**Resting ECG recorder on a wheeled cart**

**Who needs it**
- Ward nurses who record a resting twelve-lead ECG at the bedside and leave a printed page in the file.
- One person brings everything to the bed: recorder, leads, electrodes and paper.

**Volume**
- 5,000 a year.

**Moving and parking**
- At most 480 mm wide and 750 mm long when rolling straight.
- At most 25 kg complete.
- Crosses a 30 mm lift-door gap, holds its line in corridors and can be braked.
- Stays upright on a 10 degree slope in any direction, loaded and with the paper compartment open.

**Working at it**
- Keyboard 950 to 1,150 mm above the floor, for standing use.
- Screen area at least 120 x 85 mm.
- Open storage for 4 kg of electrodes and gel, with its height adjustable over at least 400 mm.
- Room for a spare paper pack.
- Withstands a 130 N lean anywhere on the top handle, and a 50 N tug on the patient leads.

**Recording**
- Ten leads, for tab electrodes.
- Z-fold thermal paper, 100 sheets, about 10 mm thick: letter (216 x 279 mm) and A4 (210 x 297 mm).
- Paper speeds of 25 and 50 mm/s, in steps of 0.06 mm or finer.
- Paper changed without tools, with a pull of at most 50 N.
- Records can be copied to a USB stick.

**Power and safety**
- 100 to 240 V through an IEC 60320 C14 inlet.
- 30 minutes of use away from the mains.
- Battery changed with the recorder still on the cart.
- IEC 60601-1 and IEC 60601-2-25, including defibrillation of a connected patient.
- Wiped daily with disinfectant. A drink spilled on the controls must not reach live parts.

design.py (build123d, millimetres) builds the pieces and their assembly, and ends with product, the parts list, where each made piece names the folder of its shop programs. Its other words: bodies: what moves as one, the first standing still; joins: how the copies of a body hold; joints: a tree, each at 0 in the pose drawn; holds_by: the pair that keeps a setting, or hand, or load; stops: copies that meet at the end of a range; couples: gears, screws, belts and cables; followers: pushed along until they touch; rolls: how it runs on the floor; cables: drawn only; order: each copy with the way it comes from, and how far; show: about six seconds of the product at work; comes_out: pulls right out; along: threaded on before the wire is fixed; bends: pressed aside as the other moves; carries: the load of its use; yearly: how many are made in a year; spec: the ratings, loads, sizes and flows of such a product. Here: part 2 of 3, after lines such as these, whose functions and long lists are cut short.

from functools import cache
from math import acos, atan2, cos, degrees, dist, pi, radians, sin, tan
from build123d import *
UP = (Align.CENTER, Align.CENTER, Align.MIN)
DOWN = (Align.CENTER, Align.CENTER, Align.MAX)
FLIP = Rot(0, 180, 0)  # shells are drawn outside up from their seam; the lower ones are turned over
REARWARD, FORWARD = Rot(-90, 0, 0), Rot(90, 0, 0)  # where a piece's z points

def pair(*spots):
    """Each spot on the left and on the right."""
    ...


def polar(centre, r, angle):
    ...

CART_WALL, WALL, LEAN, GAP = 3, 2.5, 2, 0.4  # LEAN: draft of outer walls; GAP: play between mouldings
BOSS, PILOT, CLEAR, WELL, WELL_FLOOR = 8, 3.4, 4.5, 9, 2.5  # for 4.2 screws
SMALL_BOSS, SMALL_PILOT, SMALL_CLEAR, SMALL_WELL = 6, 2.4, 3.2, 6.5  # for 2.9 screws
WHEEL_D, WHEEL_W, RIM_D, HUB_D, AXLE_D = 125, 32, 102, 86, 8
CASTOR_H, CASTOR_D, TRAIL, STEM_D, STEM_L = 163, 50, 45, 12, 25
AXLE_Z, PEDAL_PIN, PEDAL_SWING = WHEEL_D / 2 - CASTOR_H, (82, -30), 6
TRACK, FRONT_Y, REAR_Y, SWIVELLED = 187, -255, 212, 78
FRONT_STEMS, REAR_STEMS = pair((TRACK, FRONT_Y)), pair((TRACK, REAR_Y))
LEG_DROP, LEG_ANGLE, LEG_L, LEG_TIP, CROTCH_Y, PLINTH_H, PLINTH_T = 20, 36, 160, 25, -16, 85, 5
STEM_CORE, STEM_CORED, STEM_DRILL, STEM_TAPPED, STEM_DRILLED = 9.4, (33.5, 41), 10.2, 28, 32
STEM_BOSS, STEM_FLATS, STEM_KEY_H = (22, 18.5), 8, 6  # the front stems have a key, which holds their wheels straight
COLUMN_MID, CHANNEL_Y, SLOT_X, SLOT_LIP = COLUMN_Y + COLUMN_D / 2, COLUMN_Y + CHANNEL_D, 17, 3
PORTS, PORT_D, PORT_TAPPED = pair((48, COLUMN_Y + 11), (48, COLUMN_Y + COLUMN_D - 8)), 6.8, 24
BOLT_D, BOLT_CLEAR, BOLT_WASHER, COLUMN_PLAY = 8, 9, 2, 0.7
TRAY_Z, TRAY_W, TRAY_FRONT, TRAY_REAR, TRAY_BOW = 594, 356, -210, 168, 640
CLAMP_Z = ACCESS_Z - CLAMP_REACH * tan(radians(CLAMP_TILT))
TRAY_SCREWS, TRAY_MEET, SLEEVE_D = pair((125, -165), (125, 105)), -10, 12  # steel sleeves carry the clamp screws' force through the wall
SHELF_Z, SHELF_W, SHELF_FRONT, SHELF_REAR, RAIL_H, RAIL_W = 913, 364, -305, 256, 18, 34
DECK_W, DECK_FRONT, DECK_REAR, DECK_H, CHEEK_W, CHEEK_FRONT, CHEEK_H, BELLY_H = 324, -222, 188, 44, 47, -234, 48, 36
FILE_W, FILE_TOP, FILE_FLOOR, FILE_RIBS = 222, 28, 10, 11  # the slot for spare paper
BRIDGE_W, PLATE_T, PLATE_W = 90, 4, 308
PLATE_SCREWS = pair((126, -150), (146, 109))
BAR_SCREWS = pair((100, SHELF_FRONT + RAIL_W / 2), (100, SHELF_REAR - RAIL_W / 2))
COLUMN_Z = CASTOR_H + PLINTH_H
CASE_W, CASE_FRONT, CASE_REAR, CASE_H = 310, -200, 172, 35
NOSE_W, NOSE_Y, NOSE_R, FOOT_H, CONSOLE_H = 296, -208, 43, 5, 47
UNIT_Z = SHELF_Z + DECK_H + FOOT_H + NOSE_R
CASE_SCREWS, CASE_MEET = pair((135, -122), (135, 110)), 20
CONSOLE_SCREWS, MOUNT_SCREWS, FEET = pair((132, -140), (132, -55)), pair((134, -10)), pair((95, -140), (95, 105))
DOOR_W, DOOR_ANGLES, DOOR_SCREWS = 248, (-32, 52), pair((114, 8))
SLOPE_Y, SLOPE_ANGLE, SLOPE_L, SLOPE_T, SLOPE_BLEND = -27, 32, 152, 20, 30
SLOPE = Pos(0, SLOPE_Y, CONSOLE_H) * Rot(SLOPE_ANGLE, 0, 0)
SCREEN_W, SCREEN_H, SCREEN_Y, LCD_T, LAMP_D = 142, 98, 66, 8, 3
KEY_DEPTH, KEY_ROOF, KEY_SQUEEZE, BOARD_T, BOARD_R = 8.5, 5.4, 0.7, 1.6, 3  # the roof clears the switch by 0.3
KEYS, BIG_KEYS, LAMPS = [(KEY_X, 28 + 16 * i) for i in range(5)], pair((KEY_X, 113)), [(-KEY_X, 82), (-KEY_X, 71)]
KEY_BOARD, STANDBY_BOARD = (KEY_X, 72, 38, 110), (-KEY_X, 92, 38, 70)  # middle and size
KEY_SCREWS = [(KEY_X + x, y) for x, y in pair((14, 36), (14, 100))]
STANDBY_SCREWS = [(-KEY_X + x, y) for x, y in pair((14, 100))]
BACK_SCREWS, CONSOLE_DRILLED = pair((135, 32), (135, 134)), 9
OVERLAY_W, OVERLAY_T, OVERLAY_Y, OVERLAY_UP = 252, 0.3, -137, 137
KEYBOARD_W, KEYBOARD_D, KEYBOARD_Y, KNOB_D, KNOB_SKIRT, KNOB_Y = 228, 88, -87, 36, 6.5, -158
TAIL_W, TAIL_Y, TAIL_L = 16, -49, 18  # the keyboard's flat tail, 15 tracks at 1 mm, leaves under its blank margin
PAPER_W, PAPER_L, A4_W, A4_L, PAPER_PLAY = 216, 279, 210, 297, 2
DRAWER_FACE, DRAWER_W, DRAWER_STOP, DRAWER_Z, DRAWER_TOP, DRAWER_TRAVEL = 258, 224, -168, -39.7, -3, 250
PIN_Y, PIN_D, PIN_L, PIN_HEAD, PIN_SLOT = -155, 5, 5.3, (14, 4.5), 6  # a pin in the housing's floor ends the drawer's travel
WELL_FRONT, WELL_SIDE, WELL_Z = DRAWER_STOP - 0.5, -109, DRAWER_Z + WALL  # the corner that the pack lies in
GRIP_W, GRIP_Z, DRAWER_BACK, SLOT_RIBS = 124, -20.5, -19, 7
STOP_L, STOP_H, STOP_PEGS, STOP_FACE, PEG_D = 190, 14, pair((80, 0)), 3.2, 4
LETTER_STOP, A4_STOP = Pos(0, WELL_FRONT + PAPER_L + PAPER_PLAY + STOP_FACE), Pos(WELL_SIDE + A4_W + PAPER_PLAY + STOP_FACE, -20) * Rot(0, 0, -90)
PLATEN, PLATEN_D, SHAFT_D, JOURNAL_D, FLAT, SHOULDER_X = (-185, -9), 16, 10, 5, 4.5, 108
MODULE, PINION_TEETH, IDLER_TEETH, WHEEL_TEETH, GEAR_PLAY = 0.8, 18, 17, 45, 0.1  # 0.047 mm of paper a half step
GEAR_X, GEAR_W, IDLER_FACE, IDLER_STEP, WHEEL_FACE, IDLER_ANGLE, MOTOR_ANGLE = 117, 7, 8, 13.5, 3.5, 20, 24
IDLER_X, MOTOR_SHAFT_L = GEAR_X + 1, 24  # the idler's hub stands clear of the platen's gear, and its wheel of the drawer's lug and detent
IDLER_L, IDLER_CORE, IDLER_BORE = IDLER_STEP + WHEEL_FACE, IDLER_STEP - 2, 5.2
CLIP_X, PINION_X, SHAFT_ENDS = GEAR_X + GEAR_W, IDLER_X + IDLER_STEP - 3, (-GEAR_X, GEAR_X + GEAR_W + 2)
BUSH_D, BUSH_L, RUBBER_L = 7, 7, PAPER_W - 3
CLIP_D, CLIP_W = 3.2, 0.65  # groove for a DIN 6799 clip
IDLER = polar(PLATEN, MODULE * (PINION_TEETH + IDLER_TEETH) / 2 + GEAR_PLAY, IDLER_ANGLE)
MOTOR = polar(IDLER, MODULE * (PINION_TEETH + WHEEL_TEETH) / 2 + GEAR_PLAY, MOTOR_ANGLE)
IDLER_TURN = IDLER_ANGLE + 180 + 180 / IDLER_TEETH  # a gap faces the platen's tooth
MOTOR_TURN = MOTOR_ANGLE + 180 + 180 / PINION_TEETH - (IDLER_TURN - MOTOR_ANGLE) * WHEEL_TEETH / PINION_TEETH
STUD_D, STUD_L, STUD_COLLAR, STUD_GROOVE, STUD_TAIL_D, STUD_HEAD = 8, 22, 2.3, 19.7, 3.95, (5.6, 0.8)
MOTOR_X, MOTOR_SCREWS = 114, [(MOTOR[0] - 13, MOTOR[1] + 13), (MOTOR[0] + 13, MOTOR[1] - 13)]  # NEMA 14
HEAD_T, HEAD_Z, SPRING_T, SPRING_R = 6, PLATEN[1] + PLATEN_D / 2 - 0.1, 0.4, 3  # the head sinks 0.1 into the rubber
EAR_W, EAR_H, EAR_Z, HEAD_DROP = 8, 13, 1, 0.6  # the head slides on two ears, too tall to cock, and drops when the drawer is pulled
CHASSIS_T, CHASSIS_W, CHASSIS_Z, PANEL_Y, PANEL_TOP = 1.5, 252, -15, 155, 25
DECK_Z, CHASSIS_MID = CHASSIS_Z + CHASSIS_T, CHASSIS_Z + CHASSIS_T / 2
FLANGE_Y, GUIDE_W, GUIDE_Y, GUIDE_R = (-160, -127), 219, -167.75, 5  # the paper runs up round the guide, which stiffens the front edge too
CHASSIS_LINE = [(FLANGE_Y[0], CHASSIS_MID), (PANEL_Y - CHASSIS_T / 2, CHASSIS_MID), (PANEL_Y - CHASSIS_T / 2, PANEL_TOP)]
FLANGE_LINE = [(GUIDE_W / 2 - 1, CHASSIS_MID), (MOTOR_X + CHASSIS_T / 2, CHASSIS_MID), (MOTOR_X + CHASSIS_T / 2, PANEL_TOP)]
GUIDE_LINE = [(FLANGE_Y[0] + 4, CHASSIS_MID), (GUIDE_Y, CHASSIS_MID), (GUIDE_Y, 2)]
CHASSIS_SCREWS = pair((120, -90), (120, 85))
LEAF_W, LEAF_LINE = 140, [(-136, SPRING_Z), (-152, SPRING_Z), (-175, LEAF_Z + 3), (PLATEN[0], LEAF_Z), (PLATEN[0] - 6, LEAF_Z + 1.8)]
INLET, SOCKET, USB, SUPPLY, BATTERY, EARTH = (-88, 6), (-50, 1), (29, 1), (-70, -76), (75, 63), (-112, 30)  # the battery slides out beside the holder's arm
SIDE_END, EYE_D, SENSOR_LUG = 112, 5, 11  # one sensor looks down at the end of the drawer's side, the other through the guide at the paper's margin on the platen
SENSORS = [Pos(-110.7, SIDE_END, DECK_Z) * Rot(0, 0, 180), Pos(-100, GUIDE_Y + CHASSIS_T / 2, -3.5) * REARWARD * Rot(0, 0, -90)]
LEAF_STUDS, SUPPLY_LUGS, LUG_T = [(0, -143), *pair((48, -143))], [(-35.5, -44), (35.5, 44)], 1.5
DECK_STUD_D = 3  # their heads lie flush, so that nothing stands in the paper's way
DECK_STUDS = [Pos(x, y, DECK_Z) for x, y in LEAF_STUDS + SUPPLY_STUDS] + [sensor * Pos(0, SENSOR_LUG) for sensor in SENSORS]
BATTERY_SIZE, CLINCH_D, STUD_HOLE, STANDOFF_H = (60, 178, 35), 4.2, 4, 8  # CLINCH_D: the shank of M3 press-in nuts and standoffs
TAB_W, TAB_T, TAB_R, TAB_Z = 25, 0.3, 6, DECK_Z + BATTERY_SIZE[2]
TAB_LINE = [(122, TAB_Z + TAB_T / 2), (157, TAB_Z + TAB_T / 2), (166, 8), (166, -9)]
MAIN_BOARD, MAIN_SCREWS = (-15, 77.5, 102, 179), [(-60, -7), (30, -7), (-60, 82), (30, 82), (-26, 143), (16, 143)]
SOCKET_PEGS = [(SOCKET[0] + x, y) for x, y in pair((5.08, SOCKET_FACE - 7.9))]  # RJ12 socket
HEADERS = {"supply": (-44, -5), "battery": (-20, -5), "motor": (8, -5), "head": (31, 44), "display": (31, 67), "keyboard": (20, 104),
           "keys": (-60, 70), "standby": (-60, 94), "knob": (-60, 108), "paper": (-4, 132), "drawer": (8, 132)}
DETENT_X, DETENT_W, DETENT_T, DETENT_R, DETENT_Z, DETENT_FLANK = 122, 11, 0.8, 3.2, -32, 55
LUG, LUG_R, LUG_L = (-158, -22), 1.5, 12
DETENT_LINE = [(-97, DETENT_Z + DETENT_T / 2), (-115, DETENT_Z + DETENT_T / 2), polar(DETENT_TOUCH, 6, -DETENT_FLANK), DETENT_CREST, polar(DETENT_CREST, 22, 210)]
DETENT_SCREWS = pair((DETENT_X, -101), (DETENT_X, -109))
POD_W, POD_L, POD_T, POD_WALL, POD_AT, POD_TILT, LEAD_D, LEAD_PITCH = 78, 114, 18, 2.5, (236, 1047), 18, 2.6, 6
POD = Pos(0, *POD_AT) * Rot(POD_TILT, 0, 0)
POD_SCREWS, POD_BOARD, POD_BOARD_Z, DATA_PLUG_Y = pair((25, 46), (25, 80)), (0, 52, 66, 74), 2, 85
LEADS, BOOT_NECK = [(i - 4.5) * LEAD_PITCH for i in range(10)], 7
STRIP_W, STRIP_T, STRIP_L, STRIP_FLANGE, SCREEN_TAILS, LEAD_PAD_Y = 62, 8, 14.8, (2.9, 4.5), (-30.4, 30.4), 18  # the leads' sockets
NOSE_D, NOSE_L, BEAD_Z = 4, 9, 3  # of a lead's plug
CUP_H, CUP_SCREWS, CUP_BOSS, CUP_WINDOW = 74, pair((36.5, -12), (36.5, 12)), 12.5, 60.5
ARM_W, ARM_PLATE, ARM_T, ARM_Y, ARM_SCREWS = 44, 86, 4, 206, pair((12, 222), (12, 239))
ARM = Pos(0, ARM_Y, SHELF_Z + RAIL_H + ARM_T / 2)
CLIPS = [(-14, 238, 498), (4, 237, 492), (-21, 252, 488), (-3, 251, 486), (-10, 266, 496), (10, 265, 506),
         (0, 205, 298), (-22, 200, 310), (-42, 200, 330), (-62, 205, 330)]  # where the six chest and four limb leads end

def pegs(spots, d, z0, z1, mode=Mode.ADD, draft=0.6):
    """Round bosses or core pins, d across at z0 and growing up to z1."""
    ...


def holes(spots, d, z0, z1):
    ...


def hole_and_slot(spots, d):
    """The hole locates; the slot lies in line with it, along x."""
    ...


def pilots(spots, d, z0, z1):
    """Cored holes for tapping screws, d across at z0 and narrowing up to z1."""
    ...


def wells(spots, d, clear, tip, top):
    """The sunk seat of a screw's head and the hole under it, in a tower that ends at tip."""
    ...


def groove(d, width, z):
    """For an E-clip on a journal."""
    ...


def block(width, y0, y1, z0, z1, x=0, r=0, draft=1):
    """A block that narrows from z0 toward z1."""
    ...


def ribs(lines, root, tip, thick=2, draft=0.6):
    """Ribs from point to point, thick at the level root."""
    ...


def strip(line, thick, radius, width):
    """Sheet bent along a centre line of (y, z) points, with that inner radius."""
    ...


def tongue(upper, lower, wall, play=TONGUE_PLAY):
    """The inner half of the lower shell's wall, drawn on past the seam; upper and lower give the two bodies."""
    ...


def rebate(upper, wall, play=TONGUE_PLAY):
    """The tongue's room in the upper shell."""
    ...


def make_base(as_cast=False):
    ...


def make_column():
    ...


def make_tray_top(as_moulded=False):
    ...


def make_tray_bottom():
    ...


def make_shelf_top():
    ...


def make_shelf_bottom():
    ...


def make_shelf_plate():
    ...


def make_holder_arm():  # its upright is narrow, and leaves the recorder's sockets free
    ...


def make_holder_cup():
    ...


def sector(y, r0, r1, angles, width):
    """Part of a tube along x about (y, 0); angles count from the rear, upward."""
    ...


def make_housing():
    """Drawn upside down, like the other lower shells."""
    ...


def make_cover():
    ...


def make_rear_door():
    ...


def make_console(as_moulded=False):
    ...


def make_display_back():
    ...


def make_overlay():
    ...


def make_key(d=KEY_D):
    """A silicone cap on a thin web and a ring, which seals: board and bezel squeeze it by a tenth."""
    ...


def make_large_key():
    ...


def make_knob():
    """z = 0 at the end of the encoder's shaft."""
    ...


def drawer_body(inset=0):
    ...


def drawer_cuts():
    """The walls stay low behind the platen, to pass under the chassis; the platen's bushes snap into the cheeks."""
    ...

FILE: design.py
def drawer_lug():  # its ramp pushes the detent down, which then rises against its round front
    with BuildPart() as lug:
        with BuildSketch(Plane.YZ):
            with Locations(LUG):
                Circle(LUG_R)
            with Locations((LUG[0] - LUG_R - 0.1, DRAWER_BACK)):
                Rectangle(LUG_L, 1.2, align=(Align.MIN, Align.MAX))
            make_hull()
        extrude(amount=DETENT_X + DETENT_W / 2 - DRAWER_W / 2 + 1)
    return Pos(DRAWER_W / 2 - 1, 0) * lug.part


def drawer_front(r0, r1):
    return sector(NOSE_Y + NOSE_R, r0, r1, (180, 270), 300) & block(DRAWER_FACE, -250, DRAWER_STOP + 0.4, DRAWER_TOP, -50, draft=0.6)

def make_drawer():
    with BuildPart() as drawer:
        add(drawer_front(NOSE_R - WALL, NOSE_R))
        Box(DRAWER_W - 20, 500, 100, mode=Mode.SUBTRACT)
        for x in (-1, 1):  # the cheeks that carry the platen
            add(drawer_front(2, NOSE_R - 1) & block(3.8, NOSE_Y, DRAWER_STOP + 2, -NOSE_R, DRAWER_TOP, x * (DRAWER_W / 2 - 1.4), draft=0.6))
        add(drawer_body())
        add([drawer_body(WALL), drawer_cuts()], mode=Mode.SUBTRACT)
        add([drawer_lug(), drawer_lug().mirror(Plane.YZ)])
        with Locations((0, NOSE_Y + 1.4, DRAWER_TOP)), GridLocations(PAPER_W / SLOT_RIBS, 0, SLOT_RIBS, 1):  # the page slides out over these ribs
            Box(8, 2, 1.2, align=UP)
        for stop in (LETTER_STOP, A4_STOP):
            extrude(stop * Pos(0, 0, DRAWER_Z) * hole_and_slot(STOP_PEGS, PEG_D + 0.2), WALL, mode=Mode.SUBTRACT)
        with BuildSketch(Plane.XY.offset(DRAWER_Z)), Locations((0, PIN_Y + (DRAWER_TRAVEL - 1) / 2)):  # its rear end meets the stop pin
            SlotOverall(DRAWER_TRAVEL + PIN_D + 1, PIN_SLOT, 90)
        extrude(amount=WALL, mode=Mode.SUBTRACT)
    return drawer.part


def make_paper_stop():  # it stands behind a letter pack, or beside an A4 one
    with BuildPart() as stop:
        add(block(STOP_L, -STOP_FACE, 2.2 - STOP_FACE, 0, STOP_H, draft=0.6))
        pegs(STOP_PEGS, 5.8, 0, STOP_H, draft=-0.6)
        pegs(STOP_PEGS, 2.6, 3, STOP_H, Mode.SUBTRACT)
        with Locations(STOP_PEGS):
            Cylinder(PEG_D / 2, WALL - 0.1, align=DOWN)
    return stop.part


def make_stop_pin():  # glued in from below when the drawer is in; the shelf under its head keeps it there
    with BuildPart() as pin:
        Cylinder(PIN_HEAD[0] / 2, PIN_HEAD[1], align=DOWN)
        Cylinder(PIN_D / 2, PIN_L, align=UP)
        chamfer(pin.edges().sort_by(Axis.Z)[-1], 0.2)
    return pin.part


def make_platen_shaft():
    with BuildPart() as shaft:
        Cylinder(SHAFT_D / 2, 2 * SHOULDER_X)
        with Locations((0, 0, SHAFT_ENDS[0])):
            Cylinder(JOURNAL_D / 2, SHAFT_ENDS[1] - SHAFT_ENDS[0], align=UP)
        chamfer([shaft.edges().filter_by(GeomType.CIRCLE).sort_by(Axis.Z)[i] for i in (0, -1)], 0.4)
        groove(CLIP_D, CLIP_W, CLIP_X)
        with Locations((0, FLAT, GEAR_X)):
            Box(JOURNAL_D, JOURNAL_D, SHAFT_ENDS[1] - GEAR_X, align=UP, mode=Mode.SUBTRACT)
    return shaft.part


def make_platen_rubber():
    with BuildPart() as rubber:
        Cylinder(PLATEN_D / 2, RUBBER_L)
        Hole(SHAFT_D / 2)
    return rubber.part


def gear(teeth):
    """Involute spur teeth of 20 degrees, 0.08 thin for backlash; their pointed tips find the mesh as the drawer shuts."""
    r = MODULE * teeth / 2
    base, root = r * cos(radians(20)), r - 1.45 * MODULE
    involute = lambda a: degrees(tan(a) - a)
    half = lambda at: 90 / teeth - degrees(0.04 / r) + involute(radians(20)) - involute(acos(min(base / at, 1)))
    start = max(base, root)
    radii = [start + (r + MODULE - start) * i / 2 for i in range(3)]
    with BuildSketch() as outline:
        with BuildLine():
            for i in range(teeth):
                a, b = 360 * i / teeth, 360 * (i + 1) / teeth
                rising, falling = ([polar((0, 0), at, a + side * half(at)) for at in radii] for side in (-1, 1))
                ThreePointArc(rising), Polyline(rising[-1], polar((0, 0), r + 1.2 * MODULE, a), falling[-1]), ThreePointArc(falling)
                floor = [polar((0, 0), root, a + half(start)), polar((0, 0), root, b - half(start))] * (root < base)
                Polyline(falling[0], *floor, polar((0, 0), start, b - half(start)))
        make_face()
    return outline.sketch


def make_pinion():  # one on the motor, one on the platen
    with BuildPart() as pinion:
        extrude(gear(PINION_TEETH), GEAR_W, dir=(0, 0, 1))
        with BuildSketch():
            Circle(JOURNAL_D / 2 - 0.04)
            with Locations((0, FLAT - 0.04)):
                Rectangle(JOURNAL_D, JOURNAL_D, mode=Mode.SUBTRACT)
        extrude(amount=GEAR_W, mode=Mode.SUBTRACT)
    return pinion.part


def make_idler():
    with BuildPart() as idler:
        extrude(gear(IDLER_TEETH), IDLER_FACE, dir=(0, 0, 1))
        pegs([(0, 0)], 16, IDLER_FACE, IDLER_STEP, draft=5)  # this hub leaves room for the end of the platen's shaft
        extrude(Pos(0, 0, IDLER_STEP) * gear(WHEEL_TEETH), WHEEL_FACE, dir=(0, 0, 1))
        pegs([(0, 0)], 13, IDLER_CORE, IDLER_L, Mode.SUBTRACT, 2)  # cored out round the bearing
        pegs([(0, 0)], 8.6, IDLER_CORE, IDLER_L, draft=-2)
        Hole(IDLER_BORE / 2)
        chamfer(idler.edges().filter_by(GeomType.CIRCLE).filter_by(lambda e: e.radius < IDLER_BORE / 2 + 0.1 and e.is_closed), 0.5)
    return idler.part


def make_idler_stud(tail=0):  # riveted into the chassis; before that its tail is plain
    with BuildPart() as stud:
        Cylinder(STUD_D / 2, STUD_COLLAR, align=UP)
        Cylinder(JOURNAL_D / 2, STUD_L, align=UP)
        chamfer(stud.edges().sort_by(Axis.Z)[-1], 0.3)
        groove(CLIP_D, CLIP_W, STUD_GROOVE)
        Cylinder(STUD_TAIL_D / 2, CHASSIS_T + tail, align=DOWN)
        if not tail:
            with Locations((0, 0, -CHASSIS_T)):
                Cylinder(STUD_HEAD[0] / 2, STUD_HEAD[1], align=DOWN)
    return stud.part


def fork_plate():
    """The nose of a side flange: a fork seats the platen's bush, and the slot right above it guides the head."""
    foot, root, r = CHASSIS_Z + 2 * CHASSIS_T, FLANGE_Y[0], BUSH_D / 2
    with BuildSketch() as plate:
        Polygon((root, foot), (root, PANEL_TOP), (-174, PANEL_TOP), (-178, 13), (-192, 13), (-194, 7), (-194, -16.5), (-176, -16.5), (-170, foot), align=None)
        with Locations(PLATEN):
            Polygon((r, -r), (r, r + 0.2), (-4, r + 0.2), (-10, r + 1.8), (-10, -r - 1.8), (-4, -r), align=None, mode=Mode.SUBTRACT)
        with Locations((PLATEN[0], HEAD_Z + EAR_Z - HEAD_DROP)):
            Rectangle(EAR_W + 0.2, 20, align=(Align.CENTER, Align.MIN), mode=Mode.SUBTRACT)
    return plate.sketch

def make_chassis():
    flange = Pos(0, sum(FLANGE_Y) / 2) * Rot(0, 0, -90) * strip(FLANGE_LINE, CHASSIS_T, CHASSIS_T, FLANGE_Y[1] - FLANGE_Y[0])
    flange += extrude(Plane.YZ.offset(MOTOR_X) * fork_plate(), CHASSIS_T, dir=(1, 0, 0))
    with BuildPart() as chassis:
        add(strip(CHASSIS_LINE, CHASSIS_T, CHASSIS_T, CHASSIS_W))
        with BuildSketch():
            for x0, y0, x1, y1 in ((GUIDE_W / 2, -200, 130, FLANGE_Y[1] + 3), (-130, -200, -GUIDE_W / 2, FLANGE_Y[1] + 3),  # beside the flanges
                                   (MAIN_BOARD[0] - MAIN_BOARD[2] / 2 - 1, PANEL_Y - 6, BATTERY[0] + 32, 160)):  # main board and battery reach through
                with Locations((x0, y0)):
                    Rectangle(x1 - x0, y1 - y0, align=Align.MIN)
        extrude(amount=40, both=True, mode=Mode.SUBTRACT)
        add([strip(GUIDE_LINE, CHASSIS_T, GUIDE_R, GUIDE_W), flange, flange.mirror(Plane.YZ)])
        add(block(LEAF_W + 4, GUIDE_Y - 2, GUIDE_Y + 2, -1, 3, draft=0), mode=Mode.SUBTRACT)  # the head spring passes over the guide
        for places, d in ((DECK_STUDS, DECK_STUD_D), (SENSORS, EYE_D)):
            with Locations(places):
                Cylinder(d / 2, CHASSIS_T, align=DOWN, mode=Mode.SUBTRACT)
        for spots, d in ((CHASSIS_SCREWS, CLEAR), (MAIN_SCREWS, CLINCH_D), ([EARTH], STUD_HOLE)):
            holes(spots, d, CHASSIS_Z, DECK_Z)
        with Locations(Plane.YZ.offset(MOTOR_X)):
            for spots, d in (([MOTOR], 22.2), (MOTOR_SCREWS, 3.4), ([IDLER], STUD_HOLE)):
                holes(spots, d, 0, CHASSIS_T)
        with BuildSketch(Plane.XZ.offset(-PANEL_Y)):
            with Locations(INLET):
                Rectangle(32, 27.5)  # IEC 60320 C14 inlet, lying on its side
            with Locations(DOOR_SCREWS):
                Circle(CLINCH_D / 2)
        extrude(amount=CHASSIS_T, mode=Mode.SUBTRACT)
    return chassis.part


def make_head_spring():  # its crest bears on the head's back, over the dot line
    with BuildPart() as leaf:
        add(strip(LEAF_LINE, SPRING_T, SPRING_R, LEAF_W))
        holes(LEAF_STUDS, 3.4, DECK_Z, DECK_Z + 1)
    return leaf.part


def make_detent_spring():
    with BuildPart() as detent:
        add(strip(DETENT_LINE, DETENT_T, DETENT_R, DETENT_W))
        holes([(0, y) for x, y in DETENT_SCREWS[::2]], SMALL_CLEAR, DETENT_Z, DETENT_Z + 1)
    return detent.part


def make_pull_tab():  # stuck on the battery, it hangs behind the door
    with BuildPart() as tab:
        add(strip(TAB_LINE, TAB_T, TAB_R, TAB_W))
        fillet([e for e in tab.edges() if abs(e.length - TAB_T) < 0.001 and e.center().Z < 0], 6)
    return tab.part


# ---- Circuit boards

def board(place, screws):
    x, y, w, l = place
    with BuildPart() as part:
        with BuildSketch(), Locations((x, y)):
            RectangleRounded(w, l, BOARD_R)
        extrude(amount=BOARD_T)
        holes(screws, SMALL_CLEAR, 0, BOARD_T)
    return part.part


def make_main_board():
    return board(MAIN_BOARD, MAIN_SCREWS + SOCKET_PEGS)


def make_key_board():
    return board(KEY_BOARD, KEY_SCREWS)


def make_standby_board():
    return board(STANDBY_BOARD, STANDBY_SCREWS)


def make_module_board():
    return board(POD_BOARD, POD_SCREWS)


# ---- Patient module

@cache
def pod_body(inset=0):
    with BuildPart() as body:
        with BuildSketch() as plan:
            with Locations((0, POD_L / 2)):
                Rectangle(POD_W - 2 * inset, POD_L - 2 * inset)
            fillet(plan.vertices().group_by(Axis.Y)[-1], 33 - inset)
            fillet(plan.vertices().group_by(Axis.Y)[0], 14 - inset)
        extrude(amount=POD_T - inset, taper=LEAN)
        fillet(body.edges().group_by(Axis.Z)[-1], 12.5 - inset)
    return body.part


def pod_notches():
    """Seats in the seam: the leads' socket strip below, the square neck of the cable's boot on top."""
    with BuildPart() as notches:
        Box(STRIP_W + 0.2, 2 * STRIP_L, STRIP_T + 0.2)
        with Locations(Pos(0, POD_L - 1) * Rot(0, 45, 0)):
            Box(BOOT_NECK, 6, BOOT_NECK)
    return notches.part


def pod_room():
    """Two ribs stand behind the strip's flange, and take the push of a plug."""
    return pod_body(POD_WALL) - ribs([((x, STRIP_FLANGE[1] + 0.05), (x, STRIP_L - 1)) for x in (-15, 15)], POD_T - POD_WALL, STRIP_T / 2 + 0.2, 1.5)


def make_module_front():
    with BuildPart() as shell:
        add(pod_body())
        add([pod_room(), rebate(pod_body, POD_WALL), pod_notches()], mode=Mode.SUBTRACT)
        pegs(POD_SCREWS, SMALL_BOSS, POD_BOARD_Z + BOARD_T, POD_T - 1)
        pilots(POD_SCREWS, SMALL_PILOT, POD_BOARD_Z + BOARD_T, POD_T - POD_WALL)
    return shell.part


def make_module_back():
    with BuildPart() as shell:
        add([pod_body(), tongue(pod_body, pod_body, POD_WALL)])
        add([pod_room(), pod_notches()], mode=Mode.SUBTRACT)
        pegs(POD_SCREWS, SMALL_WELL + 3, -POD_BOARD_Z, POD_T - 1.5)
        wells(POD_SCREWS, SMALL_WELL, SMALL_CLEAR, -POD_BOARD_Z, POD_T)
    return shell.part


# ---- Bought parts

def make_screw(d, length, head, high, point=0):
    with BuildPart() as screw:
        Cylinder(head / 2, high, align=UP)
        fillet(screw.edges().sort_by(Axis.Z)[-1], high * 0.55)
        Cylinder(d / 2, length, align=DOWN)
        chamfer(screw.edges().sort_by(Axis.Z)[0], point or d / 10)
        with Locations((0, 0, high), Pos(0, 0, high) * Rot(0, 0, 90)):
            Box(head / 2, d / 5, high, mode=Mode.SUBTRACT)
    return screw.part


def make_ring(bore, outside, high, sides=0):
    with BuildPart() as ring:
        with BuildSketch():
            RegularPolygon(outside / 2, sides, major_radius=False) if sides else Circle(outside / 2)
            Circle(bore / 2, mode=Mode.SUBTRACT)
        extrude(amount=high)
    return ring.part


def make_castor_stem(collar, rigid=False):
    """The swivel stem is threaded. The rigid one is plugged in: it has a sprung grip ring, a key, and a square that the fork is moulded on."""
    with BuildPart() as stem:
        Cylinder(CASTOR_D / 2 - 0.5, collar, align=DOWN)
        Cylinder(STEM_D / 2 - 0.02 * rigid, STEM_L, align=UP)
        if rigid:
            Box(STEM_FLATS, 24, STEM_KEY_H, align=UP)
            Box(12, 12, 24, align=DOWN)
            with Locations((0, 0, STEM_L - 8)):
                Cylinder(STEM_D / 2 + 0.02, 6, align=UP)
        Cylinder(6, 24, align=DOWN)
        with Locations((0, 0, -24)):
            Cylinder(9, 3, align=DOWN)
    return stem.part


def make_castor_fork(collar, trail):
    """The rigid fork stands over its wheel, in line with its stem's key; the swivel fork trails, and houses the brake."""
    r, top = CASTOR_D / 2, -collar - 0.2 * bool(trail)
    with BuildPart() as fork:
        with BuildSketch(Plane.YZ):
            with Locations((trail, AXLE_Z)):
                Circle(11)
            with Locations((trail * 0.25, -25)):
                Circle(19)
            make_hull()
            if trail:
                Polygon((0, top), (0, -50), (50, -58), (PEDAL_PIN[0] + 8, -40), (PEDAL_PIN[0] + 4, -20), (55, top - 3), align=None)
            with Locations((0, top)):
                Rectangle(200, 20, align=(Align.CENTER, Align.MIN), mode=Mode.SUBTRACT)
        extrude(amount=r - 2, both=True)
        with BuildSketch(Plane.XY.offset(top)), Locations((0, trail)):
            SlotCenterToCenter(2 * trail, CASTOR_D, 90) if trail else Circle(r)
        extrude(amount=-CASTOR_H, mode=Mode.INTERSECT)
        with Locations((0, 0, top)):
            Cylinder(r, 36 + trail / 5 + top / 5, align=DOWN)
        with Locations(Pos(0, trail, AXLE_Z) * Rot(0, 90, 0)):
            Cylinder(WHEEL_D / 2 + 2, WHEEL_W + 2, mode=Mode.SUBTRACT)
            Cylinder(AXLE_D / 2, CASTOR_D, mode=Mode.SUBTRACT)
        holes([(0, 0)], 12 + 0.2 * bool(trail), -24, 0)
        holes([(0, 0)], 18.4, -27.2, -24 + 0.1 * bool(trail))
        if trail:
            with Locations((0, PEDAL_PIN[0] + 10, -40)):
                Box(WHEEL_W + 2, 44, 60, mode=Mode.SUBTRACT)
            with Locations(Pos(0, *PEDAL_PIN) * Rot(0, 90, 0)):
                Cylinder(2, WHEEL_W + 4)
        else:
            Box(12, 12, 24, align=DOWN, mode=Mode.SUBTRACT)
            with Locations((0, 0, -16), (0, 0, -22)):  # two fine seams round its head
                Torus(r + 0.1, 0.5, mode=Mode.SUBTRACT)
    return fork.part


def make_castor_pedal():
    with BuildPart() as pedal:
        with BuildSketch(Plane.YZ) as side:
            Polygon((-7, 7), (-7, -7), (10, -14), (13, -29), (20, -32), (22, -14), (52, -20), (53, -13), (20, 3), align=None)
            fillet(side.vertices(), 2)
            Circle(2.1, mode=Mode.SUBTRACT)
        extrude(amount=WHEEL_W / 2 + 0.8, both=True)
    return pedal.part


def make_castor_disc(bore, outside, width, edge):
    """Tyre, rim or hub, about x."""
    with BuildPart() as disc:
        with BuildSketch(Plane.XZ) as section, Locations((0, bore / 2)):
            Rectangle(width, (outside - bore) / 2, align=(Align.CENTER, Align.MIN))
            fillet(section.vertices().group_by(Axis.Y)[-1], edge)
        revolve(axis=Axis.X)
    return disc.part


def make_castor_axle():
    with BuildPart() as axle, Locations(Rot(0, 90, 0)):
        Cylinder(7, CASTOR_D + 1)
        Cylinder(7, CASTOR_D - 4 + 0.001, mode=Mode.SUBTRACT)
        Cylinder(AXLE_D / 2, CASTOR_D)
    return axle.part


def make_slot_nut():
    with BuildPart() as nut:
        Box(10.6, 17, 5, align=DOWN)
        chamfer(nut.edges().filter_by(Axis.Y).group_by(Axis.Z)[0], 1.8)
        Box(5.9, 17, 0.9, align=UP)
        Hole(3)
    return nut.part


def make_clinch_nut():
    with BuildPart() as nut:
        Cylinder(3.15, 1.5, align=UP)
        Cylinder(CLINCH_D / 2, 0.9, align=DOWN)
        Hole(1.5)
    return nut.part


def make_insert():
    with BuildPart() as insert:
        Cylinder(3, 8, align=DOWN)
        Hole(2.5)
    return insert.part


def make_terminal():
    with BuildPart() as terminal:
        Cylinder(4, 0.8, align=UP)
        with Locations((0, 5, 0)):
            Box(3.3, 6, 0.8, align=UP)
        with Locations(Pos(0, 7, 2.2) * REARWARD):
            Cylinder(2.15, 10, align=UP)
        Hole(2.15)
    return terminal.part


def make_foot():
    return Cone(6.7, 8, FOOT_H, align=DOWN)


def make_bush():
    with BuildPart() as bush:
        Cylinder(5.5, 1, align=UP)
        Cylinder(BUSH_D / 2, BUSH_L, align=DOWN)
        Hole(JOURNAL_D / 2 + 0.03)
    return bush.part


def make_motor():
    with BuildPart() as motor:
        Box(35, 35, 34, align=DOWN)
        chamfer(motor.edges().filter_by(Axis.Z), 4)
        Cylinder(11, 2, align=UP)
        holes(pair((13, 13), (13, -13)), 3, -4.5, 0)
        holes([(0, 0)], JOURNAL_D + 0.1, -20, 2)
    return motor.part


def make_motor_shaft():
    with BuildPart() as shaft:
        with Locations((0, 0, MOTOR_SHAFT_L)):
            Cylinder(JOURNAL_D / 2, MOTOR_SHAFT_L + 19.9, align=DOWN)
        with Locations((0, FLAT, PINION_X - MOTOR_X)):
            Box(JOURNAL_D, JOURNAL_D, MOTOR_SHAFT_L, align=UP, mode=Mode.SUBTRACT)
    return shaft.part


def make_encoder_shaft():
    with BuildPart() as shaft:
        Cylinder(3, 17.9, align=DOWN)
        Box(1, 6, 7, align=DOWN, mode=Mode.SUBTRACT)
    return shaft.part


def make_encoder():
    with BuildPart() as encoder:
        Box(12, 13.2, 6.5, align=DOWN)
        Cylinder(3.5, 5, align=UP)
        holes([(0, 0)], 6.1, -3, 5)
        with Locations([(x, -6, -6.5) for x in (-2.5, 0, 2.5)] + pair((2.5, 6, -6.5))):
            Box(0.8, 0.4, 3.5, align=DOWN)
    return encoder.part


def make_print_head():
    with BuildPart() as head:
        Box(2 * MOTOR_X - 0.4, 18, HEAD_T, align=UP)
        chamfer(head.edges().filter_by(Axis.X).group_by(Axis.Z)[0], 2)  # the platen rides under it
        with Locations(pair((MOTOR_X, 0, EAR_Z))):  # the ears of its heat sink
            Box(4.4, EAR_W, EAR_H, align=UP)
    return head.part


def make_sensor():
    with BuildPart() as sensor:
        Box(8, 9, 7, align=UP)
        Cylinder(EYE_D / 2 - 0.1, 1, align=DOWN)
        with Locations((0, SENSOR_LUG / 2 + 2)):
            Box(8, SENSOR_LUG + 4, LUG_T, align=UP)
        holes([(0, SENSOR_LUG)], SMALL_CLEAR, 0, LUG_T)
    return sensor.part


def make_supply():
    with BuildPart() as supply:
        Box(82, 99, 30, align=UP)
        with Locations((0, 49.5, 16)):
            Box(82, 34, 14, align=UP, mode=Mode.SUBTRACT)  # the step with the five terminals
        with Locations([(x, y, LUG_T) for x, y in SUPPLY_LUGS]):  # two corners are open down to its base plate
            Box(12, 12, 30, align=UP, mode=Mode.SUBTRACT)
        holes(SUPPLY_LUGS, 3.5, 0, LUG_T)
    return supply.part


def make_battery():
    with BuildPart() as battery:
        Box(*BATTERY_SIZE, align=UP)
        fillet(battery.edges().filter_by(Axis.Y), 2)
        with Locations(pair((18, -BATTERY_SIZE[1] / 2, 12))):
            Box(4.8, 16, 0.8)
    return battery.part


def make_inlet():
    with BuildPart() as inlet:
        Box(36, 31, 3, align=UP)
        Box(31.6, 27.1, 24, align=DOWN)
        with BuildSketch(Plane.YZ):  # the two snaps
            for s in (-1, 1):
                Polygon(*[(s * 13.25, -1.6), (s * 13.25, -8.5), (s * 14.75, -1.6)][::s], align=None)
        extrude(amount=4, both=True)
        with Locations((5, 0, 3)):
            Box(16.6, 24.6, 16.5, align=DOWN, mode=Mode.SUBTRACT)
        with Locations((3, -7, -24), (3, 7, -24), (7, 0, -24)):
            Box(6.3, 0.8, 8, align=DOWN)
    return inlet.part


def make_cord_socket():  # IEC 60320 C13
    with BuildPart() as socket:
        Box(16.64, 24.64, 16.5, align=DOWN)
        add(block(21, -14, 14, 0, 38, r=4, draft=5))
    return socket.part


def make_mains_plug():  # NEMA 5-15P
    with BuildPart() as plug:
        add(block(26, -12, 12, 0, 36, r=6, draft=8))
        with Locations(pair((6.35, -3))):
            Box(1.5, 6.35, 16, align=DOWN)
        with Locations((0, 8)):
            Cylinder(2.4, 20, align=DOWN)
    return plug.part


def make_lcd():
    return Box(SCREEN_W + 14, SCREEN_H + 14, LCD_T, align=DOWN)


def make_light_pipe():
    with BuildPart() as pipe:
        Cylinder(LAMP_D / 2 + 0.4, 0.5, align=UP)
        Cylinder(LAMP_D / 2 + 0.04, 7, align=DOWN)
    return pipe.part


def make_keyboard():
    with BuildPart() as keyboard:
        with BuildSketch():
            RectangleRounded(KEYBOARD_W, KEYBOARD_D, 2.5)
        extrude(amount=0.6)
        with BuildSketch(Plane.XY.offset(0.6)):
            with Locations((0, 2.5)), GridLocations(17, 15, 13, 4):
                Rectangle(14, 12)
            with Locations((0, -35)):
                Rectangle(116, 12)
        extrude(amount=0.4)
        with Locations((0, TAIL_Y - KEYBOARD_Y)):
            Box(TAIL_W, 0.3, TAIL_L, align=DOWN)
    return keyboard.part


def make_boot():
    with BuildPart() as boot:
        with Locations((0, 0, -2.8)):
            Cylinder(6, 2, align=DOWN)
            Box(BOOT_NECK, BOOT_NECK, 3, (0, 0, 45), align=UP)
        with BuildSketch():
            Circle(6)
        for y, z, r, angle in ((-4, 21, 5, 24), (-14, 36, 4, 38), (-23, 46, 3, 46)):
            with BuildSketch(Pos(0, y, z) * Rot(angle, 0, 0)):
                Circle(r)
        loft()
    return boot.part


def plug_nose(play=0):
    with BuildPart() as nose:
        Cylinder(NOSE_D / 2 + play, NOSE_L + play, align=UP)
        with Locations((0, 0, BEAD_Z)):
            Torus(NOSE_D / 2 - 0.4, 0.8 + play)
    return nose.part


def make_lead_socket():
    with BuildPart() as socket:
        Box(STRIP_W, STRIP_L, STRIP_T, align=(Align.CENTER, Align.MIN, Align.CENTER))
        with Locations((0, sum(STRIP_FLANGE) / 2)):
            Box(48, STRIP_FLANGE[1] - STRIP_FLANGE[0], STRIP_T + 4)
        with Locations([(x, LEAD_PAD_Y - 1, POD_BOARD_Z + BOARD_T) for x in (*LEADS, *SCREEN_TAILS)]):  # solder tails
            Box(0.8, 5, 0.3, align=UP)
        add([Pos(x, 0) * REARWARD * plug_nose(0.03) for x in LEADS], mode=Mode.SUBTRACT)
    return socket.part


def make_lead_sleeve():
    with BuildPart() as sleeve:
        Cone(1.7, 2.6, 14, align=DOWN)
        holes([(0, 0)], LEAD_D, -14, -1)
        add(plug_nose())
    return sleeve.part


def make_lead_end():
    with BuildPart() as end:
        Cone(4, 2.2, 40, align=DOWN)
        Cylinder(2, 52, align=DOWN)  # 4 mm plug
    return end.part


def make_clip():
    with BuildPart() as clip:
        with BuildSketch(Plane.XZ) as side:
            Polygon((-4.5, 0), (-6, -30), (-4, -48), (4, -48), (8, -28), (10, -14), (4.5, -14), (4.5, 0), align=None)
            fillet(side.vertices(), 1)
        extrude(amount=6, both=True)
        holes([(0, 0)], 3.97, -14, 0)
    return clip.part


def at(frame, spots, z, turn=Location()):
    return [frame * Pos(x, y, z) * turn for x, y in spots]


def across(x, spot, angle=0):
    """In the recorder, along x through (y, z)."""
    return UNIT * Plane.YZ.offset(x).location * Pos(*spot) * Rot(0, 0, angle)


BASE, TRAY, SHELF, UNIT = (Pos(0, 0, z) for z in (CASTOR_H, TRAY_Z, SHELF_Z, UNIT_Z))
BEZEL, SHELL = UNIT * SLOPE, POD * FORWARD
FORKS = [BASE * Pos(x, y) * Rot(0, 0, angle) for (x, y), angle in zip(FRONT_STEMS + REAR_STEMS, (0, 0, SWIVELLED, 0))]
AXLES = [fork * Pos(0, trail, AXLE_Z) for fork, trail in zip(FORKS, (0, 0, TRAIL, TRAIL))]
PEDALS = [fork * Pos(0, *PEDAL_PIN) for fork in FORKS[2:]]
PLUG_AT = (-70, 860, 12)

if __name__ == "__main__":
    shell_screw, plate_screw = (make_screw(4.2, length, 8, 3.4, 1.6) for length in (13, 16))
    small_screw, board_screw = (make_screw(2.9, length, 5.5, 2.4, 1.1) for length in (9.5, 8))

    m3, m3_washer = make_screw(3, 6, 5.6, 2.4), make_ring(3.1, 6.2, 0.8)
    pinion, clip, e_clip = make_pinion(), make_clip(), make_ring(CLIP_D, 7, 0.6)
    copies = lambda piece, places: [place * piece for place in places]
    clips = [Pos(x, y, z - 40) for x, y, z in CLIPS]
    bolts = at(BASE, PORTS, PLINTH_H - PLINTH_T, FLIP) + at(SHELF, PORTS, FILE_FLOOR)
    nuts = [UNIT * stud * Pos(0, 0, t) for stud, t in zip(DECK_STUDS, [SPRING_T] * 3 + [LUG_T] * 4)]
    assembly = Compound(children=[
        BASE * make_base(),  # Base-1
        *copies(make_castor_stem(3, rigid=True), at(BASE, FRONT_STEMS, 0)),  # Rigid castor stem
        *copies(make_castor_fork(3, 0), FORKS[:2]),  # Rigid castor fork
        *copies(make_castor_stem(10), at(BASE, REAR_STEMS, 0)),  # Swivel castor stem
        *copies(make_castor_fork(10, TRAIL), FORKS[2:]),  # Swivel castor fork
        *copies(make_castor_pedal(), PEDALS),  # Brake pedal
        *copies(make_castor_axle(), AXLES),  # Castor axle
        *copies(make_castor_disc(AXLE_D + 0.1, HUB_D, WHEEL_W + 1, 2), AXLES),  # Wheel hub
        *copies(make_castor_disc(HUB_D, RIM_D, WHEEL_W - 1, 0.5), AXLES),  # Wheel rim
        *copies(make_castor_disc(RIM_D, WHEEL_D, WHEEL_W - 2, 11), AXLES),  # Tyre
        Pos(0, 0, COLUMN_Z) * make_column(),  # Column-1
        *copies(make_ring(8.1, 14.8, BOLT_WASHER), bolts),  # Column washer
        *copies(make_screw(BOLT_D, 20, 14, 4.4), [place * Pos(0, 0, BOLT_WASHER) for place in bolts]),  # Column bolt
        TRAY * make_tray_top(),  # Tray top-1
        TRAY * FLIP * make_tray_bottom(),  # Tray bottom-1
        *copies(shell_screw, at(TRAY, TRAY_SCREWS, TRAY_MEET - WELL_FLOOR, FLIP)),  # Tray screw
        *copies(make_slot_nut(), at(TRAY, pair((SLOT_X, CHANNEL_Y + SLOT_LIP)), CLAMP_Z, FORWARD)),  # Slot nut
        *copies(make_ring(6.4, SLEEVE_D, CART_WALL), at(TRAY, pair((SLOT_X, CHANNEL_Y)), CLAMP_Z, FORWARD)),  # Clamp sleeve
        *copies(make_ring(6.4, 18, 1.6), at(TRAY, pair((SLOT_X, CHANNEL_Y - CART_WALL)), CLAMP_Z, FORWARD)),  # Clamp washer
        *copies(make_screw(6, 12, 10.5, 3.3), at(TRAY, pair((SLOT_X, CHANNEL_Y - CART_WALL - 1.6)), CLAMP_Z, FORWARD)),  # Clamp screw
        SHELF * FLIP * make_shelf_bottom(),  # Shelf bottom-1
        SHELF * make_shelf_plate(),  # Shelf plate-1
        SHELF * make_shelf_top(),  # Shelf top-1
        *copies(plate_screw, at(SHELF, PLATE_SCREWS, FILE_FLOOR - PLATE_T - WELL_FLOOR, FLIP)),  # Plate screw
        *copies(shell_screw, at(SHELF, BAR_SCREWS, -WELL_FLOOR, FLIP)),  # Handle screw
        ARM * make_holder_arm(),  # Holder arm-1
        POD * make_holder_cup(),  # Holder cup-1
        *copies(shell_screw, at(SHELF, ARM_SCREWS, RAIL_H + ARM_T) + at(POD, CUP_SCREWS, -CUP_BOSS - ARM_T, FLIP)),  # Holder screw
        UNIT * FLIP * make_housing(),  # Housing-1
        *copies(make_foot(), at(UNIT, FEET, -NOSE_R)),  # Foot
        *copies(make_insert(), at(SHELF, MOUNT_SCREWS, CHEEK_H, FLIP)),  # Insert
        *copies(make_screw(5, 12, 9.5, 3.7), at(SHELF, MOUNT_SCREWS, CHEEK_H - 4, FLIP)),  # Mounting screw
        UNIT * make_chassis(),  # Chassis-1
        *copies(make_clinch_nut(), at(UNIT * FORWARD, DOOR_SCREWS, CHASSIS_T - PANEL_Y)),  # Clinch nut
        *copies(Cylinder(DECK_STUD_D / 2, 8, align=UP), [UNIT * stud * Pos(0, 0, -CHASSIS_T) for stud in DECK_STUDS]),  # Deck stud
        *copies(m3_washer, nuts),  # Deck washer
        *copies(make_ring(3, 5.5, 2.4, 6), [place * Pos(0, 0, 0.8) for place in nuts]),  # Deck nut
        *copies(shell_screw, at(UNIT, CHASSIS_SCREWS, DECK_Z)),  # Chassis screw
        across(MOTOR_X, MOTOR) * make_motor(),  # Motor-1
        across(MOTOR_X, MOTOR, MOTOR_TURN) * make_motor_shaft(),  # Motor shaft-1
        *copies(m3_washer, [across(MOTOR_X + CHASSIS_T, spot) for spot in MOTOR_SCREWS]),  # Motor washer
        *copies(m3, [across(MOTOR_X + CHASSIS_T + 0.8, spot) for spot in MOTOR_SCREWS]),  # Motor screw
        across(PINION_X, MOTOR, MOTOR_TURN) * pinion,  # Pinion-1
        across(PINION_X + GEAR_W, MOTOR) * make_ring(JOURNAL_D - 0.08, 11.5, 1.3),  # Push-on ring-1
        across(MOTOR_X + CHASSIS_T, IDLER) * make_idler_stud(),  # Idler stud-1
        across(IDLER_X, IDLER, IDLER_TURN) * make_idler(),  # Idler-1
        across(MOTOR_X + CHASSIS_T + STUD_GROOVE + 0.025, IDLER) * e_clip,  # E-clip-1
        UNIT * make_head_spring(),  # Head spring-1
        UNIT * Pos(0, PLATEN[0], HEAD_Z) * make_print_head(),  # Print head-1
        UNIT * SENSORS[0] * make_sensor(),  # Drawer sensor-1
        UNIT * SENSORS[1] * make_sensor(),  # Paper sensor-1
        *copies(make_detent_spring(), at(UNIT, pair((DETENT_X, 0)), 0)),  # Detent spring
        *copies(board_screw, at(UNIT, DETENT_SCREWS, DETENT_Z + DETENT_T)),  # Spring screw
        UNIT * make_drawer(),  # Drawer-1
        across(0, PLATEN, IDLER_ANGLE) * make_platen_shaft(),  # Platen shaft-1
        across(0, PLATEN) * make_platen_rubber(),  # Platen rubber-1
        across(GEAR_X, PLATEN, IDLER_ANGLE) * pinion,  # Pinion-2
        across(CLIP_X + 0.025, PLATEN) * e_clip,  # E-clip-2
        *copies(make_bush(), [across(-SHOULDER_X - 1.2, PLATEN), across(SHOULDER_X + 1.2, PLATEN) * FLIP]),  # Platen bush
        UNIT * Pos(0, WELL_FRONT + (PAPER_L + PAPER_PLAY) / 2, WELL_Z) * Box(PAPER_W, PAPER_L, 10, align=UP),  # Paper pack-1
        UNIT * LETTER_STOP * Pos(0, 0, WELL_Z) * make_paper_stop(),  # Paper stop-1
        UNIT * Pos(0, PIN_Y, -NOSE_R) * make_stop_pin(),  # Stop pin-1
        UNIT * Pos(*SUPPLY, DECK_Z) * make_supply(),  # Mains supply-1
        UNIT * Pos(INLET[0], PANEL_Y, INLET[1]) * REARWARD * make_inlet(),  # Mains inlet-1
        UNIT * Pos(*EARTH, CHASSIS_Z) * Cylinder(2, 10, align=UP),  # Earth stud-1
        UNIT * Pos(*EARTH, DECK_Z) * make_terminal(),  # Earth terminal-1
        UNIT * Pos(*EARTH, DECK_Z + 0.8) * Rot(0, 0, 180) * make_terminal(),  # Earth terminal-2
        UNIT * Pos(*EARTH, DECK_Z + 1.6) * make_ring(4.1, 7.6, 0.9),  # Earth washer-1
        UNIT * Pos(*EARTH, DECK_Z + 2.5) * make_ring(4, 7, 3.2, 6),  # Earth nut-1
        *copies(make_ring(3, CLINCH_D, STANDOFF_H), at(UNIT, MAIN_SCREWS, CHASSIS_Z)),  # Standoff
        UNIT * Pos(0, 0, CHASSIS_Z + STANDOFF_H) * make_main_board(),  # Main board-1
        *copies(m3, at(UNIT, MAIN_SCREWS, CHASSIS_Z + STANDOFF_H + BOARD_T)),  # Main board screw
        UNIT * Pos(*BATTERY, DECK_Z) * make_battery(),  # Battery-1
        UNIT * Pos(BATTERY[0], 0) * make_pull_tab(),  # Pull tab-1
        UNIT * make_cover(),  # Cover-1
        *copies(shell_screw, at(UNIT, CASE_SCREWS, CASE_MEET - WELL_FLOOR, FLIP)),  # Case screw
        UNIT * make_rear_door(),  # Rear door-1
        *copies(m3, [UNIT * Pos(x, PANEL_Y + WELL_FLOOR, z) * REARWARD for x, z in DOOR_SCREWS]),  # Door screw
        UNIT * make_console(),  # Console-1
        *copies(small_screw, at(UNIT, CONSOLE_SCREWS, CASE_H - WALL, FLIP)),  # Console screw
        UNIT * make_overlay(),  # Overlay-1
        UNIT * Pos(0, KEYBOARD_Y, CONSOLE_H) * make_keyboard(),  # Keyboard-1
        BEZEL * Pos(0, SCREEN_Y, -WALL) * make_lcd(),  # LCD-1
        *copies(make_light_pipe(), at(BEZEL, LAMPS, OVERLAY_T)),  # Light pipe
        *copies(make_key(), at(BEZEL, KEYS, -KEY_DEPTH)),  # Key
        *copies(make_large_key(), at(BEZEL, BIG_KEYS, -KEY_DEPTH)),  # Large key
        BEZEL * Pos(0, 0, -KEY_DEPTH - BOARD_T) * make_key_board(),  # Key board-1
        BEZEL * Pos(0, 0, -KEY_DEPTH - BOARD_T) * make_standby_board(),  # Standby board-1
        *copies(board_screw, at(BEZEL, KEY_SCREWS + STANDBY_SCREWS, -KEY_DEPTH - BOARD_T, FLIP)),  # Key board screw
        BEZEL * make_display_back(),  # Display back-1
        *copies(small_screw, at(BEZEL, BACK_SCREWS, -SLOPE_T, FLIP)),  # Back screw
        UNIT * Pos(0, KNOB_Y, CASE_H - WALL) * make_encoder(),  # Encoder-1
        UNIT * Pos(0, KNOB_Y, CASE_H - WALL + 15) * make_encoder_shaft(),  # Encoder shaft-1
        UNIT * Pos(0, KNOB_Y, CASE_H) * make_ring(7, 10, 2, 6),  # Encoder nut-1
        UNIT * Pos(0, KNOB_Y, CASE_H - WALL + 15) * make_knob(),  # Knob-1
        SHELL * make_module_front(),  # Module front-1
        SHELL * FLIP * make_module_back(),  # Module back-1
        SHELL * Pos(0, 0, POD_BOARD_Z) * make_module_board(),  # Module board-1
        SHELL * make_lead_socket(),  # Lead socket-1
        *copies(make_screw(2.9, 13, 5.5, 2.4, 1.1), at(SHELL, POD_SCREWS, POD_BOARD_Z - WELL_FLOOR, FLIP)),  # Module screw
        POD * Pos(0, 0, POD_L) * make_boot(),  # Cable boot-1
        *copies(make_lead_sleeve(), [POD * Pos(x, 0) for x in LEADS]),  # Lead sleeve
        *copies(make_lead_end(), [Pos(spot) for spot in CLIPS]),  # Lead end
        *copies(clip, clips[:5] + clips[6:]),  # Green clip
        clips[5] * clip,  # Violet clip-1
        UNIT * Pos(INLET[0] + 5, PANEL_Y + 3, INLET[1]) * REARWARD * make_cord_socket(),  # Cord socket-1
        Pos(PLUG_AT) * FORWARD * make_mains_plug(),  # Mains plug-1
    ])


def names(piece, *numbers):
    return [f"{piece}-{n}" for n in numbers or (1,)]


def made(name, material, finish, **more):
    return name, {"folder": name.lower().replace(" ", "_"), "material": material, "finish": finish, **more}


def bought(name, what, material=None, finish=None, grams=None, **more):
    return name, {"bought": what, **{k: v for k, v in (("material", material), ("finish", finish), ("grams", grams)) if v}, **more}


def thread(d, pitch, spots, z0, z1, male=False):
    return [{"male": male, "d": d, "pitch": pitch, "from": [x, y, z0], "to": [x, y, z1]} for x, y in spots]


def point(frame, *xyz):
    return list((frame * Pos(*xyz)).position)


def cable(d, colour, *points, first=(), last=()):
    """Each stretch runs on toward the next point; first and last name the bodies of points that don't stand still."""
    bodies = [*first, *["frame"] * (len(points) - len(first) - len(last)), *last]
    ways = [list((Vector(points[min(i + 1, len(points) - 1)]) - Vector(points[max(i - 1, 0)])).normalized()) for i in range(len(points))]
    return {"d": d, "finish": f"{colour} plastic", "through": [[body, list(p), way] for body, p, way in zip(bodies, points, ways)]}


def wire(d, colour, *points):
    return cable(d, colour, *[point(UNIT, *p) for p in points])


def header(name, above=0, aside=0):
    return (HEADERS[name][0] + aside, HEADERS[name][1], CHASSIS_Z + STANDOFF_H + BOARD_T + above)


def from_slope(name, x, y, depth, lane):
    """From behind the bezel, under the deck, and through the cover to the main board."""
    return wire(2, "grey", point(SLOPE, x, y, -depth), point(SLOPE, x * 0.9, y - 14, -14), point(SLOPE, x * 0.7, 12, -14), (lane, -32, 42), (lane, -48, 42),
                (lane, -55, 32), (lane, -38, 24), (header(name)[0], header(name)[1] - 20, 20), header(name, 14), header(name))


def lead(i):
    x, end = LEADS[(4, 5, 6, 7, 8, 9, 3, 2, 1, 0)[i]], CLIPS[i]
    start = [point(POD, x, 0, z) for z in (-1, -14, -28)]
    loops = {8: [(-45, 275, 1040), (-25, 280, 1082), (12, 282, 1086), (48, 332, 1025), (32, 310, 940), (0, 272, 860), (-45, 225, 790)],
             9: [(-55, 270, 1030), (-25, 290, 1070), (12, 290, 1062), (34, 315, 985), (30, 315, 920), (-5, 285, 840), (-58, 225, 785)]}
    way = loops.get(i) or [(x * 0.7 - 6, SHELF_REAR + 8 + i % 3 * 3, SHELF_Z + 5), (end[0] * 0.5 - 3, 258, 720)]
    return cable(LEAD_D, "#a9a291", *start, *way, (*end[:2], end[2] + 90), (*end[:2], end[2] + 30), end, first=["module"] * 3, last=[f"lead {i + 1}"])


def step(copies, way, travel, **more):
    return {"put": copies, "from": way, "travel": travel, **more}


def castor(i):
    kind, n = ("Rigid", i) if i < 3 else ("Swivel", i - 2)
    return [f"{kind} castor stem-{n}", f"{kind} castor fork-{n}", f"Castor axle-{i}", *wheel(i)] + [f"Brake pedal-{n}"] * (i > 2)


def wheel(i):
    return [f"Tyre-{i}", f"Wheel rim-{i}", f"Wheel hub-{i}"]


def hinge(name, on, place, axis, **more):
    return {"name": name, "type": "hinge", "on": on, "moves": name, "at": place, "axis": axis, **more}


ABOVE, BELOW, FRONT, BEHIND, LEFT, RIGHT = [0, 0, 1], [0, 0, -1], [0, -1, 0], [0, 1, 0], [-1, 0, 0], [1, 0, 0]

OUTWARD, INWARD, LIFT, DROP, FACE, BACK = (point(Rot(a, 0, 0), 0, 0, 1) for a in (SLOPE_ANGLE, SLOPE_ANGLE + 180, POD_TILT, POD_TILT + 180, POD_TILT + 90, POD_TILT - 90))
CREAM, PUTTY, GREY, WHITE, YELLOW = "#e6dcc6 plastic", "#c6bca9 plastic", "#b3aca0 plastic", "#e9e3d1 plastic", "#e6d9a0 plastic"

CASTOR = "hospital castor 125 x 32, 100 kg: rigid on a keyed 12 x 25 plug stem with grip ring, or swivel with brake on an M12 x 25 stem with locking patch"
STEPPER, ENCODER = "hybrid stepper, 35 mm flange, 1.8 degrees, bipolar, 0.5 A, 10 ohm, 0.12 N m", "sealed panel encoder with push switch, 20 detents, knurled split 6 mm shaft"
LEAD, CORD = "screened ECG lead wire with moulded snap-in plug, 10 k defibrillation resistor and 4 mm end", "mains cord, hospital grade, NEMA 5-15P to IEC C13, 10 A"
TEN, SIX, FOUR, TWO = (range(1, n + 1) for n in (10, 6, 4, 2))
UPPER_FOUR, PRESSED_IN = (5, 6, 7, 8), ["Earth stud-1", *names("Standoff", *SIX), *names("Deck stud", *SIX)]
CLIP_NAMES = names("Green clip", 1, 2, 3, 4, 5) + ["Violet clip-1"] + names("Green clip", 6, 7, 8, 9)
TERMINALS = [(SUPPLY[0] - 19 + 9.5 * i, SUPPLY[1] + 42, DECK_Z + 16) for i in range(5)]  # L, N, earth, minus, plus
TABS = [(INLET[0] + x, PANEL_Y - 32, INLET[1] + z) for x, z in ((3, 7), (3, -7), (7, 0))]
FEED = 150 / (pi * PLATEN_D) * 360 * WHEEL_TEETH / IDLER_TEETH  # turn of the motor for 150 mm of paper

product = {
    "name": "Electrocardiograph on a cart", "yearly": 5000,
    "pieces": dict([
        made("Base", "aluminium A380", "#b5ab98 paint", threads=thread(STEM_D, 1.75, REAR_STEMS, 0, STEM_TAPPED)),
        made("Column", "aluminium 6063-T6", "#b4b0a6 anodised aluminium"),
        *[made(n, "ABS V0", CREAM) for n in ("Tray top", "Tray bottom")],
        *[made(n, "ABS V0", PUTTY) for n in ("Shelf top", "Shelf bottom", "Holder cup")],
        made("Shelf plate", "structural steel S355", "black paint"), made("Holder arm", "structural steel S355", "#c6bca9 paint"),
        *[made(n, "PC-ABS V0", PUTTY) for n in ("Housing", "Drawer", "Paper stop", "Module back")],
        *[made(n, "PC-ABS V0", GREY) for n in ("Cover", "Rear door", "Display back")],
        *[made(n, "PC-ABS V0", WHITE) for n in ("Console", "Module front")], made("Knob", "ABS", "#d5d1c4 plastic"),
        made("Overlay", "PET", YELLOW), made("Pull tab", "PET", "white plastic", flexible=True), *[made(n, "silicone", "#d3cfb8 rubber") for n in ("Key", "Large key")],
        made("Chassis", "galvanised steel DX51D", "zinc steel"),
        *[made(n, "stainless spring steel 301", "stainless steel", flexible=True) for n in ("Head spring", "Detent spring")],
        *[made(n, "stainless steel 303", "stainless steel") for n in ("Platen shaft", "Stop pin")], made("Platen rubber", "silicone", "black rubber"),
